We sell a light, short 1U chassis that customers mount in four-post 19 inch racks of differing depth.
We need an adjustable pair of fixed rack rails to ship with it.

1. Volume is 20,000 pairs a year. The cost aim is EUR 8 a pair, packed. Left and right should come from one stock item.
2. Racks follow EIA-310: hole columns 465.1 mm apart, 450 mm clear between posts, 9.5 mm square holes taking M5 or M6 cage nuts. Our customers' posts stand 550 to 800 mm apart, from front face of the front post to rear face of the rear post. Nothing may exceed the 43.66 mm height of a 1U panel.
3. The chassis body is 428 mm wide and ends 350 mm behind the front posts' front faces. Each side has three upright pairs of M3 threaded holes for 90° countersunk screws. They lie 31.5, 210.5 and 262.5 mm behind that face, are 27.5, 27.5 and 31 mm apart, and are centred on the unit's middle rack hole.
4. The chassis weighs 10 kg, with its centre of gravity up to 200 mm behind the front posts. The rails may sag 2 mm at most, and must bear 20 kg without permanent set.
5. Rails are screwed to the chassis and set to depth on the bench with a cross-head screwdriver. Two people then fit everything from the front aisle as one unit, with nothing but cage nuts mounted in the rack beforehand. Rear fixing is done from the rear aisle. Removal is the reverse.
6. The set length must hold 200 N along each rail. A rail drawn fully out must not come apart under 200 N.
7. The pair weighs 1.2 kg at most.
8. Use is indoors and dry. The rails must earth the chassis to the posts, at 0.1 ohm or less.
9. Each rail carries our 40 x 10 mm label.

# The design

## Eleven millimetres a side

The posts leave 450 mm and the chassis takes 428, so each rail has 11 mm. It must hold the chassis, change length and pass between the posts in that space.

Each rail carries half of 10 kg, 49 N. With the weight 200 mm back:

- Posts at 800: the rear post takes 49 x 200/800 = 12.3 N.
- Posts at 550: it takes 17.8 N.
- At 20 kg these double, to 24.5 and 36 N.

Below, distances run rearward from the front ear's front face, 1.5 mm ahead of the post face.

## How the rail changes length

| Option | Result |
|---|---|
| Ball slide | Balls and cages for a movement made once on the bench; works against the cost aim |
| Two flat slotted strips, clamped | The clamp must also carry the load's moment |
| One shallow channel inside another | The walls carry the moment; the screws only hold length |

The flat strips fail on numbers. With posts at 742, one pair of M3 screws 21.5 mm apart may be all that locks the rail. At an estimated 800 N clamp and 0.15 friction, each screw holds 120 N, so the pair resists 120 x 21.5 = 2.6 Nm. The load asks 13.2 N x 0.47 m = 6.2 Nm.

I choose nested channels. The outer is 40 wide and 8 deep in 1.2 mm sheet; the slide is 37.2 wide in 1.5 mm, with 0.2 mm play a side. At 800 they overlap by 133 mm, and the walls take 12.3 x 364/133 = 34 N at the slide's front end and 46 N at the channel's mouth.

By estimate the nested channels need no heavier sheet: at 20 kg their weakest section sees 109 MPa, against the 225 MPa I reckon with. At 2 mm throughout, the pair would weigh about 1.4 kg, over the limit.

## Locking at any depth

Holes at fixed steps would miss most post distances. Two slots long enough for the whole travel would cut the slide's web into three strips. I use two rows of four slots, each 56.4 x 3.4 mm at 98 mm pitch, which leaves bridges of 41.6 mm.

Three pitches give 294 mm of travel and suit posts 521 to 815 apart. Five pairs of tapped collars sit under the slots, at 274, 313, 333, 411 and 431. At least one pair shows at every length, and two or more over three quarters of the travel. Two further single collars, at 97 and 390, have no part in this.

Each collar adds 0.9 mm to the 1.2 mm sheet. An M3 x 4 screw with captive washer engages 2.0 mm, four turns, and its tip stays 0.7 mm off the chassis.

## Keeping the slide in, and stopping it

With the lock screws out, only the channel holds the slide. Its rims are therefore curled over the slide's walls.

Inward, the slide meets the middle ear rivet. Outward, its walls are 0.8 mm higher over the first 110 mm, and these shoulders meet two tabs at the channel's mouth. The contact is 0.5 x 1.5 mm on each side; at 225 MPa that is about 340 N. At the stop, 118 mm of slide remains in the channel.

## Screwing to the chassis under a moving slide

The chassis screws must lie below the slide. Dimples 1.5 mm deep sink their heads and also space the channel off the chassis, level with the front ear's foot. That space holds the collars.

The last pair of holes, 31 mm apart, would put the heads into the channel's bends. Those two dimples lie on flat tabs in windows of the bends, and the rims are notched above them for the driver. At its stop the slide's front edge is at 320, so all six holes lie open.

## Getting a rear ear past the posts

The rack holes lie 17 mm outward of the channel's back, but the posts' opening ends at 9.5 mm. A fixed rear ear can't pass from the front. A separate bracket would be a loose piece to mount in the rack, and the brief wants everything fitted as one unit. The rear ear is therefore hinged: it folds rearward, passes the posts, and is swung out against the rear posts' rear faces.

The ear's heel sweeps 9.8 mm about its pivot. On a straight slide the pivot would stand too far out to pass the posts. Behind the chassis there is free space, so the slide cranks 10.5 mm inward. Its walls grow into cheeks that carry the pivot, and the heel clears the web by 0.5 mm. Over the pivot screw heads the unit is 447.8 mm wide.

The pivot stands upright in the rack, so the weight doesn't turn it. Wave washers give it friction, and lock nuts keep the setting.

## Pieces and processes

At 40,000 of each sheet piece a year, press tools pay. Precoated strip saves plating afterwards, which serves the cost aim, and leaves bare zinc at the joints for earthing. Each rail is symmetrical where it mates, so one rail turned over serves the other side.

| Piece, per pair | Material | Process and what it asks |
|---|---|---|
| Channel, 2 | Galvanised DX51D, 1.2 mm | Pierced, tapped, lanced and blanked; formed to an open U; windows trimmed by cams. Rims stay open until the slide is in |
| Slide, 2 | Same, 1.5 mm | Blanked and slotted, formed in one stroke, crank trimmed and cheeks pierced. Low walls and 50 mm radii through the crank |
| Front ear, 2 | Same, 1.5 mm | Progressive die, tumbled. Holes clear of the bend |
| Rear ear, 2 | Same, 1.5 mm | Progressive die, tumbled. Reliefs between lugs and wings |
| Ear rivet 3 x 6, 6 | Zinc-plated soft steel | Bought |
| Lock screw M3 x 4 with washer, 8 | Yellow-zinc steel | Bought |
| Pivot screw M5 x 12, 4 | Black steel | Bought |
| Wave washer DIN 137 M5, 4; lock nut ISO 7040 M5, 4 | Steel | Bought |
| Label 40 x 10, 2 | PET film | Bought |

## Closing the rail around its slide

1. Lay the front ear's foot on the channel's back and set three rivets.
2. Lay in the slide; curl the rims and close the stop tabs in one stroke.
3. Run in four lock screws.
4. Place the rear ear, washers and nuts between the cheeks and run in the pivot screws.
5. Stick the label on the slide, between the slot rows.

## Check against the brief

| Need | Verdict |
|---|---|
| 1. Cost EUR 8; one stock item | Not costed; plain sliding, precoated strip and shared left and right pieces serve it. Pieces, tools, assembly and packing must be priced before release. One item: met |
| 2. Posts 550 to 800; height 43.66; opening 450 | Met: 521 to 815; 43.4; 447.8. The ears' slots lie on the 465.1 mm columns and, 6.6 mm wide, take M5 or M6 |
| 3. Chassis holes and depth | Met: all six holes match; the crank starts 472 mm back with posts at 550, behind the chassis |
| 4. Sag 2 mm | Met by calculation, about 1.2 mm at 800: 0.4 bending (49 N at mid-span on the slide's section alone), 0.6 from wall play should the lock slip, 0.2 from the washers |
| 4. 20 kg without set | To be tested. Two weak sections are estimated. Rear ear lug: 36 N x 8 mm on 9 x 1.5 mm is 85 MPa. Channel at its windows: 13 Nm on only the 24.4 x 1.2 mm of flat back between the dimples is 109 MPa |
| 5. Bench setting | Met: the lock screws have cross recesses, and with the slide drawn out a driver reaches all six chassis screws |
| 5. Fitting and removal as one unit | Missed: it passes the posts as one unit, but the front ears can't hold the chassis while the rear ears are bolted or undone |
| 6. Length holds 200 N | To be tested: 240 N estimated with one pair of screws |
| 6. Stop holds 200 N | To be tested: about 340 N estimated |
| 7. Mass 1.2 kg | Met: about 1.0 kg |
| 8. Earthing 0.1 ohm | To be tested |
| 9. Label | Met: its 10 mm width lies in the 18.1 mm between the slot rows |

Two weak spots I don't accept:

- **Front ears alone don't carry the chassis.** At 10 kg, 9.8 Nm a side over 31.75 mm puts about 310 N on each outer screw, enough to bend 1.5 mm sheet. The chassis must be held until all four ears are bolted. Whoever lets go too soon, in fitting or removal, drops its rear end on hands or on the units below. Before release, the front ears must be stiffened, and shown by test to carry the chassis alone. Thicker sheet soon fills the opening: with a 3 mm foot the unit would be 450.8 mm wide, and the posts leave 450. Ribs or gussets across the ear's bend have still to be worked out, clear of the posts, the rivets and the channel. The model still has the unstiffened ears.

- **A rail hanging by its front ear is easily bent.** A side push of 10 N at the end, 0.52 m out, gives 320 MPa even over the ear's full 43.4 x 1.5 mm section. This stays open: the ribs or gussets must be sized for it too.

Weak spots I accept:
- **Only one pair of lock screws fits** with posts 619 to 644 or 717 to 742 apart. The other two are left over.
- **The lock screws come right out** to set the length, and can be mislaid on the bench.

design.py (build123d, millimetres) builds the pieces and their assembly, and ends with product, the parts list, where each made piece names the folder of its shop programs. Its other words: bodies: what moves as one, the first standing still; joins: how the copies of a body hold; joints: a tree, each at 0 in the pose drawn; stops: copies that meet at the end of a range; order: each copy with the way it comes from, and how far; show: about six seconds of the product at work; stands: false if it is held, hung or bolted down; mounted: what a wall, door or bench holds; set: formed after fitting; part_of: the larger machine; carries: the load of its use; yearly: how many are made in a year; spec: the ratings, loads, sizes and flows of such a product; tools: tool points with their payload.

FILE: design.py
"""Adjustable fixed rail pair for a 1U chassis.

A rail's own frame: x across it (upright in the rack), y = 0 on the front ear's face and -y toward the rear,
z = 0 on the channel's back, which faces the chassis, and +z toward the posts' holes.
"""
from math import acos, atan2, degrees, pi, radians, tan

from build123d import *


# Both ears: EIA-310, 19 inch, 1U
RACK_PITCH, RACK_SPAN = 15.875, 465.1
CHASSIS_W = 428  # a short 1U body; with its rails it is 447.8 at most, in the posts' opening of 450
RACK_HOLE = 6.6  # for M5 or M6 rack screws
EAR_W = 43.4  # within a 1U panel of 43.66
EAR_T, EAR_R = 1.5, 1.5  # sheet and inside bend radius
HOLE_Z = (RACK_SPAN - CHASSIS_W) / 2 - EAR_T
CORNER = 1.5

# Channel
T, R = 1.2, 1.2  # sheet and inside bend radius
CHANNEL_W, CHANNEL_H = 40, 8
LIP = 2.8  # the walls' rims are curled in over the slide once it lies in place
OPEN_H = CHANNEL_H + LIP - 2 * (R + T) + pi / 2 * (R + T / 2)  # the walls before that
STOP_L, STOP_H, STOP_R = 8, 6.7, 0.5  # each rim ends in a tab, closed down like a hem 0.3 over the slide's wall: its stop
STOP_ROOT = STOP_H - T - STOP_R  # where its bend begins
STOP_LIP = OPEN_H - STOP_ROOT - pi / 2 * (STOP_R + T / 2) + STOP_R + T
RELIEF_W, RAMP_L = 1.5, 4  # a slit parts tab and rim, whose corner is cut to a ramp past the posts
CHANNEL_FRONT, WALL_FRONT, CHANNEL_END = 3.2, 19, 438
BACK_W = CHANNEL_W - 2 * (R + T)  # the flat of the back
DIMPLE_D, DIMPLE_HOLE = 4.6, 3.6  # they sink the chassis' own countersunk screws, ISO 7046 M3, under the slide
DIMPLE_H = EAR_T  # the chassis lies on them, level with the front ear's foot
DIMPLE_X, DIMPLE_YS = 13.75, (33, 212)
TAB_X, TAB_Y, TAB_L = 15.5, 264, 10.5  # the last two dimples lie on tabs that stay flat in windows of the bends
WINDOW_L, WINDOW_H = 13.5, 3.7
NOTCH_L, NOTCH_D = 7, 1.4  # in the rims above the tabs, to let screw and driver straight in
DIMPLES = [(s * DIMPLE_X, -y) for y in DIMPLE_YS for s in (-1, 1)] + [(s * TAB_X, -TAB_Y) for s in (-1, 1)]
LOCK_D, LOCK_PITCH, LOCK_L = 3, 0.5, 4  # M3 x 4
LOCK_HEAD, LOCK_WASHER = (6.9, 1.9), (7, 0.5)  # the captive washer keeps the tip 0.7 off the chassis
COLLAR_H = 0.9  # with the sheet, four turns of thread
ROW_X = 10.75  # the two rows of slots and their tapped collars
LOCK_YS, SPARE_YS = (274, 333), (313, 411, 431)  # two pairs lie under slots over three quarters of the travel, one over the rest
SINGLE_COLLARS = [(0, -97), (-5.5, -390)]
COLLARS = [(s * ROW_X, -y) for y in LOCK_YS + SPARE_YS for s in (-1, 1)] + SINGLE_COLLARS

# Front ear and its rivets
FRONT_H, FRONT_SLOT = 24, 8.8
FOOT_L, TONGUE_L, TONGUE_W, TONGUE_R = 13, 28, 20, 3
RIVET_X, RIVET_Y, MID_RIVET_Y = 13, 8, 23.5
RIVETS = [(-RIVET_X, -RIVET_Y), (RIVET_X, -RIVET_Y), (0, -MID_RIVET_Y)]
RIVET_D, RIVET_HOLE, RIVET_HEAD = 3, 3.2, 5.1  # shank and countersink
UPSET_D, UPSET_H = 4.6, 1.5

# Slide
SLIDE_T, SLIDE_R = 1.5, 1.5  # sheet and inside bend radius
PLAY = 0.2  # a side; the walls bear the load's moment, and the lock screws only keep the length
SLIDE_W, SLIDE_H = CHANNEL_W - 2 * (T + PLAY), 4
SLIDE_FRONT = MID_RIVET_Y + UPSET_D / 2 + 0.1  # shut, it stands against the middle rivet
SLIDE_END = 520
SLOT_W, SLOT_TRAVEL, SLOT_FIRST, SLOT_PITCH, SLOT_COUNT = 3.4, 53, 38.5, 98, 4
SLOTS = [(s * ROW_X, -(SLOT_FIRST + SLOT_TRAVEL / 2 + k * SLOT_PITCH)) for k in range(SLOT_COUNT) for s in (-1, 1)]
TRAVEL = (SLOT_COUNT - 1) * SLOT_PITCH  # posts 521 to 815 apart; at the stop 118 stay in the channel and all dimples lie open
SHOULDER_Y, SHOULDER_H = CHANNEL_END - STOP_L - TRAVEL, 0.8  # ahead of it the walls are higher, and meet the stop
CRANK_Y, CRANK, CRANK_ANGLE, CRANK_R = 450, 10.5, 16, 50
CRANK_END = CRANK_Y + CRANK / tan(radians(CRANK_ANGLE))
CHEEK_R, CHEEK_BLEND = 5, 25
PIVOT_Y, PIVOT_Z = SLIDE_END - CHEEK_R, 2.5  # so high that the rear ear's heel swings clear of the slide's back
DRAW_H = 18  # the walls' height before they are trimmed
PIVOT_D, PIVOT_PITCH, PIVOT_L, PIVOT_HOLE = 5, 0.8, 12, 5.2  # M5 x 12
PIVOT_HEAD = (11.8, 3.1)
LABEL_L, LABEL_W, LABEL_T, LABEL_Y = 40, 10, 0.1, 213

# Rear ear, about its pivot
WASHER_D, WASHER_BORE, WASHER_T, WASHER_GAP = 10, 5.3, 0.5, 0.7  # a wave washer, 1 high when free, between cheek and lug
LUG_X = SLIDE_W / 2 - SLIDE_T - WASHER_GAP  # outer face of a lug
LUG_R = 4.5
PLATE_Y = 7.2  # inner face of the plate, which lies on the rear post's rear face
NECK_W = 2 * (LUG_X - EAR_T - EAR_R)  # the flat between the lugs
WING_FROM, WING_TO, REAR_SLOT = 7, 23, 10
NUT_AF, NUT_HEX, NUT_RING, NUT_H = 8, 4.7, 7.5, 6.2  # a lock nut

RAIL_SPACING = 94.5
BELOW = (Align.CENTER, Align.CENTER, Align.MAX)


def dimples(d, z, mode):
    """The dimples' outer or inner cones, hanging from that height."""
    with Locations([(x, y, z) for x, y in DIMPLES]):
        Cone(d / 2, d / 2 + DIMPLE_H, DIMPLE_H, align=BELOW, mode=mode)


def stop_relief(rim, end):
    """Ramp and slit in a wall so high, as far back as that end."""
    front = STOP_L + RELIEF_W - CHANNEL_END
    return [(front + RAMP_L, rim), (-end, rim), (-end, STOP_ROOT), (front, STOP_ROOT), (front, STOP_H)]


def make_channel(curled=True):
    """Closed over the slide, or open as it leaves the press."""
    standing = (Align.CENTER, Align.MIN)
    height = CHANNEL_H if curled else 2 * OPEN_H
    with BuildPart() as channel:
        with BuildSketch(Plane.XZ.offset(WALL_FRONT)):
            with Locations((0, height / 2)):
                RectangleRounded(CHANNEL_W, height, R + T)
                RectangleRounded(CHANNEL_W - 2 * T, height - 2 * T, R, mode=Mode.SUBTRACT)
                Rectangle(CHANNEL_W - 2 * LIP if curled else CHANNEL_W, height, align=standing, mode=Mode.SUBTRACT)
        extrude(amount=CHANNEL_END - WALL_FRONT)
        with BuildSketch(Plane.YZ):
            Polygon(*stop_relief(CHANNEL_H if curled else OPEN_H, CHANNEL_END if curled else CHANNEL_END - STOP_L), align=None)
        extrude(amount=CHANNEL_W, both=True, mode=Mode.SUBTRACT)
        if curled:
            with BuildSketch(Plane.XZ.offset(CHANNEL_END)):
                with Locations((0, STOP_ROOT)):
                    SlotOverall(CHANNEL_W, 2 * (STOP_R + T))
                    SlotOverall(CHANNEL_W - 2 * T, 2 * STOP_R, mode=Mode.SUBTRACT)
                    Rectangle(CHANNEL_W - 2 * STOP_LIP, height, mode=Mode.SUBTRACT)
                    Rectangle(CHANNEL_W, height, align=(Align.CENTER, Align.MAX), mode=Mode.SUBTRACT)
            extrude(amount=-STOP_L)
        with Locations((0, -TAB_Y, OPEN_H)):
            if curled:
                Box(CHANNEL_W - 2 * (LIP - NOTCH_D), NOTCH_L, OPEN_H - WINDOW_H, align=BELOW, mode=Mode.SUBTRACT)
            else:
                Box(CHANNEL_W, NOTCH_L, NOTCH_D, align=BELOW, mode=Mode.SUBTRACT)
        with Locations([(s * (BACK_W + R + T) / 2, -TAB_Y, WINDOW_H) for s in (-1, 1)]):
            Box(R + T, WINDOW_L, WINDOW_H, align=BELOW, mode=Mode.SUBTRACT)
        # the back runs on over the front ear's foot, and out into the tabs
        with BuildSketch() as back:
            with Locations((0, -CHANNEL_FRONT)):
                Rectangle(BACK_W, WALL_FRONT - CHANNEL_FRONT, align=(Align.CENTER, Align.MAX))
            fillet(back.vertices().group_by(Axis.Y)[-1], CORNER)
            with Locations((0, -TAB_Y)):
                RectangleRounded(CHANNEL_W, TAB_L, CORNER)
        extrude(amount=T)
        with Locations(COLLARS):
            Cylinder((LOCK_D + T) / 2, COLLAR_H, align=BELOW)
        dimples(DIMPLE_D, 0, Mode.ADD)
        dimples(DIMPLE_HOLE, T, Mode.SUBTRACT)
        for places, d in ((COLLARS, LOCK_D), (DIMPLES, DIMPLE_HOLE), (RIVETS, RIVET_HOLE)):
            with Locations(places):
                Cylinder(d / 2, 4 * T, mode=Mode.SUBTRACT)
    return channel.part


def make_front_ear():
    with BuildPart() as ear:
        with BuildSketch(Plane.YZ) as angle:
            Polygon((0, -EAR_T), (0, FRONT_H), (-EAR_T, FRONT_H), (-EAR_T, 0), (-TONGUE_L, 0), (-TONGUE_L, -EAR_T), align=None)
            fillet(angle.vertices().sort_by_distance((0, -EAR_T))[0], EAR_R + EAR_T)
            fillet(angle.vertices().sort_by_distance((-EAR_T, 0))[0], EAR_R)
        extrude(amount=EAR_W / 2, both=True)
        with Locations([(s * (EAR_W + TONGUE_W) / 2, -FOOT_L) for s in (-1, 1)]):
            Box(EAR_W, TONGUE_L, 4 * EAR_T, align=(Align.CENTER, Align.MAX, Align.CENTER), mode=Mode.SUBTRACT)
        fillet(ear.edges().filter_by(Axis.Z).group_by(Axis.Y)[0], TONGUE_R)
        fillet(ear.edges().filter_by(Axis.Z).filter_by_position(Axis.Y, -FOOT_L - 1, 1 - FOOT_L), CORNER)
        fillet(ear.edges().filter_by(Axis.Y).group_by(Axis.Z)[-1], CORNER)
        with BuildSketch(Plane.XZ):
            with Locations([(k * RACK_PITCH, HOLE_Z) for k in (-1, 0, 1)]):
                SlotOverall(FRONT_SLOT, RACK_HOLE, rotation=90)
        extrude(amount=EAR_T, mode=Mode.SUBTRACT)
        with Locations([Location((x, y, -EAR_T), (180, 0, 0)) for x, y in RIVETS]):
            CounterSinkHole(RIVET_HOLE / 2, RIVET_HEAD / 2, EAR_T, 90)
    return ear.part


def make_ear_rivet():
    """As set: its countersunk head is flush at z = 0, its tail is upset inside the channel."""
    grip = EAR_T + T
    with BuildPart() as rivet:
        with BuildSketch(Plane.XZ) as half:
            Polygon((0, 0), (RIVET_HEAD / 2, 0), (RIVET_D / 2, (RIVET_HEAD - RIVET_D) / 2), (RIVET_D / 2, grip),
                    (UPSET_D / 2, grip), (UPSET_D / 2, grip + UPSET_H), (0, grip + UPSET_H), align=None)
            fillet(half.vertices().sort_by_distance((UPSET_D / 2, grip + UPSET_H))[0], 0.75 * UPSET_H)
        revolve(axis=Axis.Z)
    return rivet.part


def crank_line(front, end):
    """The line of the slide's back."""
    with BuildLine(Plane.YZ, mode=Mode.PRIVATE) as line:
        FilletPolyline((-front, T), (-CRANK_Y, T), (-CRANK_END, T - CRANK), (-end, T - CRANK), radius=CRANK_R)
    return line.wire()


def make_slide():
    # each wall follows the crank down, then rises along a tangent to its round cheek
    shift, rim = SLIDE_H * tan(radians(CRANK_ANGLE / 2)), T + SLIDE_H
    knee, pivot = Vector(-CRANK_END - shift, rim - CRANK), Vector(-PIVOT_Y, PIVOT_Z)
    reach = knee - pivot
    top = pivot + CHEEK_R * reach.normalized().rotate(Axis.Z, degrees(acos(CHEEK_R / reach.length)))
    with BuildPart() as slide:
        with BuildSketch(Plane.XZ.offset(SLIDE_FRONT)):
            with Locations((0, T + DRAW_H)):
                RectangleRounded(SLIDE_W, 2 * DRAW_H, SLIDE_R + SLIDE_T)
                RectangleRounded(SLIDE_W - 2 * SLIDE_T, 2 * (DRAW_H - SLIDE_T), SLIDE_R, mode=Mode.SUBTRACT)
                Rectangle(SLIDE_W, DRAW_H, align=(Align.CENTER, Align.MIN), mode=Mode.SUBTRACT)
        sweep(path=crank_line(SLIDE_FRONT, SLIDE_END))
        with BuildSketch(Plane.YZ):
            with BuildLine():
                FilletPolyline((-SHOULDER_Y, rim), (-CRANK_Y - shift, rim), knee, top, radius=CHEEK_BLEND)
                RadiusArc((-SLIDE_END, PIVOT_Z), top, CHEEK_R)
                Polyline((-SLIDE_END, PIVOT_Z), (-SLIDE_END, -CRANK), (-SLIDE_FRONT, -CRANK),
                         (-SLIDE_FRONT, rim + SHOULDER_H), (-SHOULDER_Y, rim + SHOULDER_H), (-SHOULDER_Y, rim))
            make_face()
            with Locations(pivot):
                Circle(PIVOT_HOLE / 2, mode=Mode.SUBTRACT)
        extrude(amount=SLIDE_W, both=True, mode=Mode.INTERSECT)
        with BuildSketch(Plane.XY.offset(T)):
            with Locations(SLOTS):
                SlotCenterToCenter(SLOT_TRAVEL, SLOT_W, rotation=90)
        extrude(amount=SLIDE_T, mode=Mode.SUBTRACT)
    return slide.part


def make_rear_ear():
    with BuildPart() as ear:
        with BuildSketch():
            RectangleRounded(2 * LUG_X, 2 * (PLATE_Y + EAR_T), EAR_R + EAR_T)
            RectangleRounded(2 * (LUG_X - EAR_T), 2 * PLATE_Y, EAR_R, mode=Mode.SUBTRACT)
            Rectangle(EAR_W, EAR_W, align=(Align.CENTER, Align.MIN), mode=Mode.SUBTRACT)
        extrude(amount=LUG_R, both=True)
        with BuildSketch(Plane.YZ.offset(LUG_X), Plane.YZ.offset(EAR_T - LUG_X)):
            Circle(LUG_R)
        extrude(amount=-EAR_T)
        Cylinder(PIVOT_HOLE / 2, EAR_W, rotation=(0, 90, 0), mode=Mode.SUBTRACT)
        with BuildSketch(Plane.XZ.offset(PLATE_Y)):
            with Locations((0, (WING_FROM + WING_TO) / 2)):
                RectangleRounded(EAR_W, WING_TO - WING_FROM, CORNER)
            Rectangle(NECK_W, WING_FROM, align=(Align.CENTER, Align.MIN))
            with Locations([(s * NECK_W / 2, (LUG_R + WING_FROM) / 2) for s in (-1, 1)]):
                Circle((WING_FROM - LUG_R) / 2, mode=Mode.SUBTRACT)  # bend reliefs
            with Locations([(s * RACK_PITCH, HOLE_Z - PIVOT_Z) for s in (-1, 1)]):
                SlotOverall(REAR_SLOT, RACK_HOLE, rotation=90, mode=Mode.SUBTRACT)
        extrude(amount=EAR_T)
    return ear.part


def make_label():
    with BuildPart() as label:
        with BuildSketch():
            RectangleRounded(LABEL_W, LABEL_L, CORNER)
        extrude(amount=LABEL_T)
    return label.part


def truss_screw(d, length, head_d, head_h):
    """JIS B 1111 truss head with a cross recess."""
    rim = head_h / 4
    with BuildPart() as screw:
        with BuildSketch(Plane.XZ):
            with BuildLine():
                Polyline((0, head_h), (0, -length), (0.4 * d, -length), (d / 2, 0.1 * d - length), (d / 2, 0), (head_d / 2, 0), (head_d / 2, rim))
                TangentArc((0, head_h), (head_d / 2, rim), tangent=(1, 0))
            make_face()
        revolve(axis=Axis.Z)
        with BuildSketch(Plane.XZ, Plane.YZ):
            Polygon((-d / 2, head_h), (-d / 6, rim), (d / 6, rim), (d / 2, head_h), align=None)
        extrude(amount=d / 10, both=True, mode=Mode.SUBTRACT)
    return screw.part


def make_lock_screw():
    """With its captive washer, which bears at z = 0."""
    d, thickness = LOCK_WASHER
    with BuildPart() as screw:
        with Locations((0, 0, thickness)):
            add(truss_screw(LOCK_D, LOCK_L, *LOCK_HEAD))
            Cylinder(d / 2, thickness, align=BELOW)
    return screw.part


def make_pivot_screw():
    return truss_screw(PIVOT_D, PIVOT_L, *PIVOT_HEAD)


def make_wave_washer():
    """DIN 137 M5, drawn flat: its spring gives the pivot its friction, and takes up wear."""
    with BuildPart() as washer:
        with BuildSketch():
            Circle(WASHER_D / 2)
            Circle(WASHER_BORE / 2, mode=Mode.SUBTRACT)
        extrude(amount=WASHER_T)
    return washer.part


def make_pivot_nut():
    """ISO 7040 M5: its nylon ring keeps the pivot's friction as set."""
    with BuildPart() as nut:
        with BuildSketch():
            RegularPolygon(NUT_AF / 2, 6, major_radius=False)
        extrude(amount=NUT_HEX)
        Cylinder(NUT_RING / 2, NUT_H, align=(Align.CENTER, Align.CENTER, Align.MIN))
        fillet(nut.edges().sort_by(Axis.Z)[-1], 0.6)
        Hole(PIVOT_D / 2)
    return nut.part


RAILS = [
    Pos(0, 0, EAR_T) * Rot(-degrees(atan2(CRANK - T - EAR_T, CRANK_END)), 0, 0),
    Pos(RAIL_SPACING, 0, FRONT_H) * Rot(-degrees(atan2(PIVOT_Z + WING_TO - FRONT_H, PIVOT_Y + PLATE_Y)), 180, 0),
]
PIVOT = Pos(0, -PIVOT_Y, PIVOT_Z)
LOCKS = [Pos(s * ROW_X, -y, T + SLIDE_T) for y in LOCK_YS for s in (-1, 1)]

if __name__ == "__main__":
    channel, front_ear, rivet, slide, rear_ear = make_channel(), make_front_ear(), make_ear_rivet(), make_slide(), make_rear_ear()
    label, lock_screw, pivot_screw, washer, nut = make_label(), make_lock_screw(), make_pivot_screw(), make_wave_washer(), make_pivot_nut()
    assembly = Compound(children=[
        *[rail * channel for rail in RAILS],  # Channel
        *[rail * front_ear for rail in RAILS],  # Front ear
        *[rail * Pos(x, y, -EAR_T) * rivet for rail in RAILS for x, y in RIVETS],  # Ear rivet
        *[rail * slide for rail in RAILS],  # Slide
        *[rail * Pos(0, -LABEL_Y, T + SLIDE_T) * label for rail in RAILS],  # Label
        *[rail * lock * lock_screw for rail in RAILS for lock in LOCKS],  # Lock screw
        *[rail * PIVOT * rear_ear for rail in RAILS],  # Rear ear
        *[rail * PIVOT * Rot(0, a, 0) * Pos(0, 0, SLIDE_W / 2) * pivot_screw for rail in RAILS for a in (-90, 90)],  # Pivot screw
        *[rail * PIVOT * Rot(0, a, 0) * Pos(0, 0, LUG_X) * washer for rail in RAILS for a in (-90, 90)],  # Wave washer
        *[rail * PIVOT * Rot(0, a, 0) * Pos(0, 0, EAR_T - LUG_X) * nut for rail in RAILS for a in (90, -90)],  # Pivot nut
    ])


def at(rail, *point):
    return list((rail * Pos(*point)).position)


def way(rail, *direction):
    return list((rail * Pos(*direction)).position - rail.position)


def copies(piece, n, each):
    """The copies of a piece that belong to rail n."""
    return [f"{piece}-{each * (n - 1) + k + 1}" for k in range(each)]


def thread(d, pitch, length):
    return [{"male": True, "d": d, "pitch": pitch, "from": [0, 0, 0], "to": [0, 0, -length]}]


UNSCREW = 360 * (LOCK_L + 1) / LOCK_PITCH
# The rear ear folds rearward, away from its post, until its wings meet the cheeks' ends. From 56 degrees to that stop
# it passes the posts, and a pull on the chassis turns it that way. Forward, out of the rack only, it meets the walls.
SWIVEL = (-120, 102.2)
STEEL = {"material": "galvanised steel DX51D", "finish": "zinc steel"}
bodies, joins, joints, stops, order = {"frame": []}, [], [], [], []
for n, rail in enumerate(RAILS, 1):
    rivets, locks = copies("Ear rivet", n, 3), copies("Lock screw", n, 4)
    screws, washers, nuts = copies("Pivot screw", n, 2), copies("Wave washer", n, 2), copies("Pivot nut", n, 2)
    across, rearward, outward = way(rail, 1, 0, 0), way(rail, 0, -1, 0), way(rail, 0, 0, 1)
    bodies["frame"] += [f"Channel-{n}", f"Front ear-{n}", *rivets]
    bodies |= {f"slide {n}": [f"Slide-{n}", f"Label-{n}", *screws, *washers, *nuts], f"rear ear {n}": [f"Rear ear-{n}"]}
    bodies |= {lock: [lock] for lock in locks}
    # the label is self-adhesive; a set rivet swells to fill its holes, and is drawn at its shank's size
    joins += [[rivet, f"Channel-{n}", "stake"] for rivet in rivets] + [[f"Label-{n}", f"Slide-{n}", "glue"]]
    joints += [{"name": lock.lower(), "type": "screw", "on": "frame", "moves": lock, "at": list((rail * place).position), "axis": outward,
                "pitch": LOCK_PITCH, "range": [0, UNSCREW], "comes_out": True} for lock, place in zip(locks, LOCKS)]
    # the length is set on the bench with the lock screws out; they go back into the collars that then lie under slots
    joints += [{"name": f"length {n}", "type": "slide", "on": "frame", "moves": f"slide {n}", "at": at(rail, 0, -CHANNEL_END, T), "axis": rearward,
                "range": [0, TRAVEL], "after": {lock.lower(): UNSCREW for lock in locks}, "holds_by": [locks[0], f"Slide-{n}"]},
               {"name": f"swivel {n}", "type": "hinge", "on": f"slide {n}", "moves": f"rear ear {n}", "at": at(rail, 0, -PIVOT_Y, PIVOT_Z), "axis": across,
                "range": SWIVEL, "holds_by": [washers[0], f"Rear ear-{n}"]}]
    stops += [{"joint": f"length {n}", "at": end, "between": [f"Slide-{n}", stop]} for end, stop in ((0, rivets[2]), (TRAVEL, f"Channel-{n}"))]
    stops += [{"joint": f"swivel {n}", "at": end, "between": [f"Rear ear-{n}", f"Slide-{n}"]} for end in SWIVEL]
    order += [{"group": f"rail {n}", "steps": [
        {"put": [f"Channel-{n}"]},
        {"put": [f"Front ear-{n}"], "from": way(rail, 0, 0, -1), "travel": 30},
        {"put": rivets, "from": way(rail, 0, 0, -1), "travel": 10},
        {"put": [f"Slide-{n}"], "from": outward, "travel": 20},
        {"put": locks, "from": outward, "travel": 10},
        {"put": [f"Rear ear-{n}"], "from": outward, "travel": 20},
        {"put": washers, "from": outward, "travel": 20},
        {"put": nuts, "from": outward, "travel": 20},
        {"put": screws[:1], "from": way(rail, -1, 0, 0), "travel": 15},
        {"put": screws[1:], "from": across, "travel": 15},
        {"put": [f"Label-{n}"], "from": outward, "travel": 10}]},
        {"put": [f"@rail {n}"], "from": [0, 0, 1], "travel": 40}]
all_locks = [joint["name"] for joint in joints if joint["type"] == "screw"]

product = {
    "name": "Adjustable fixed rail pair for a 1U chassis",
    "yearly": 20000,
    "pieces": {
        "Channel": {"folder": "channel", **STEEL, "set": True, "threads": [
            {"male": False, "d": LOCK_D, "pitch": LOCK_PITCH, "from": [x, y, T], "to": [x, y, -COLLAR_H]} for x, y in COLLARS]},
        "Front ear": {"folder": "front_ear", **STEEL},
        "Ear rivet": {"bought": "countersunk solid rivet 3x6, soft steel, zinc plated", "material": "steel", "finish": "zinc steel", "set": True},
        "Slide": {"folder": "slide", **STEEL},
        "Rear ear": {"folder": "rear_ear", **STEEL},
        "Label": {"bought": "self-adhesive label 40 x 10", "material": "PET", "finish": "white plastic"},
        "Lock screw": {"bought": "truss head screw JIS B 1111 M3x4 with captive washer, yellow zinc", "material": "steel", "finish": "brass",
                       "threads": thread(LOCK_D, LOCK_PITCH, LOCK_L - LOCK_WASHER[1])},
        "Pivot screw": {"bought": "truss head screw JIS B 1111 M5x12, black", "material": "steel", "finish": "blackened steel",
                        "threads": thread(PIVOT_D, PIVOT_PITCH, PIVOT_L)},
        "Wave washer": {"bought": "DIN137 M5"},
        "Pivot nut": {"bought": "ISO7040 M5"},
    },
    "bodies": bodies, "joins": joins, "joints": joints, "stops": stops, "order": order,
    "show": [
        {"move": dict.fromkeys(all_locks, UNSCREW), "seconds": 1},
        {"move": {"length 1": TRAVEL, "length 2": TRAVEL}, "seconds": 1.5},
        {"move": {"length 1": TRAVEL - SLOT_PITCH, "length 2": TRAVEL - SLOT_PITCH}, "seconds": 0.5},
        {"move": dict.fromkeys(all_locks, 0), "seconds": 1},
        {"move": {"swivel 1": SWIVEL[1], "swivel 2": SWIVEL[1]}, "seconds": 1},
        {"move": {"swivel 1": 0, "swivel 2": 0}, "seconds": 1},
    ],
    "stands": False, "part_of": "19 inch rack", "mounted": ["Front ear-1", "Front ear-2", "Rear ear-1", "Rear ear-2"],
    # twice the rated load; in the rack, x is the upright
    "carries": [{"on": ["Channel-1", "Channel-2"], "newtons": 200, "way": [1, 0, 0]}],
    "spec": {"mates": [["Front ear-1", "rack 19 rail"], ["Rear ear-1", "rack 19 rail"]], "rated_kg": 10, "grams": 1000,
             # a swap undoes only the rack's own screws, with the chassis held up: the rear ears fold back, and chassis and rails leave as one
             "swap": {"pull": [0, 1, 0], "grip": "Front ear-1", "tools": True}},
}
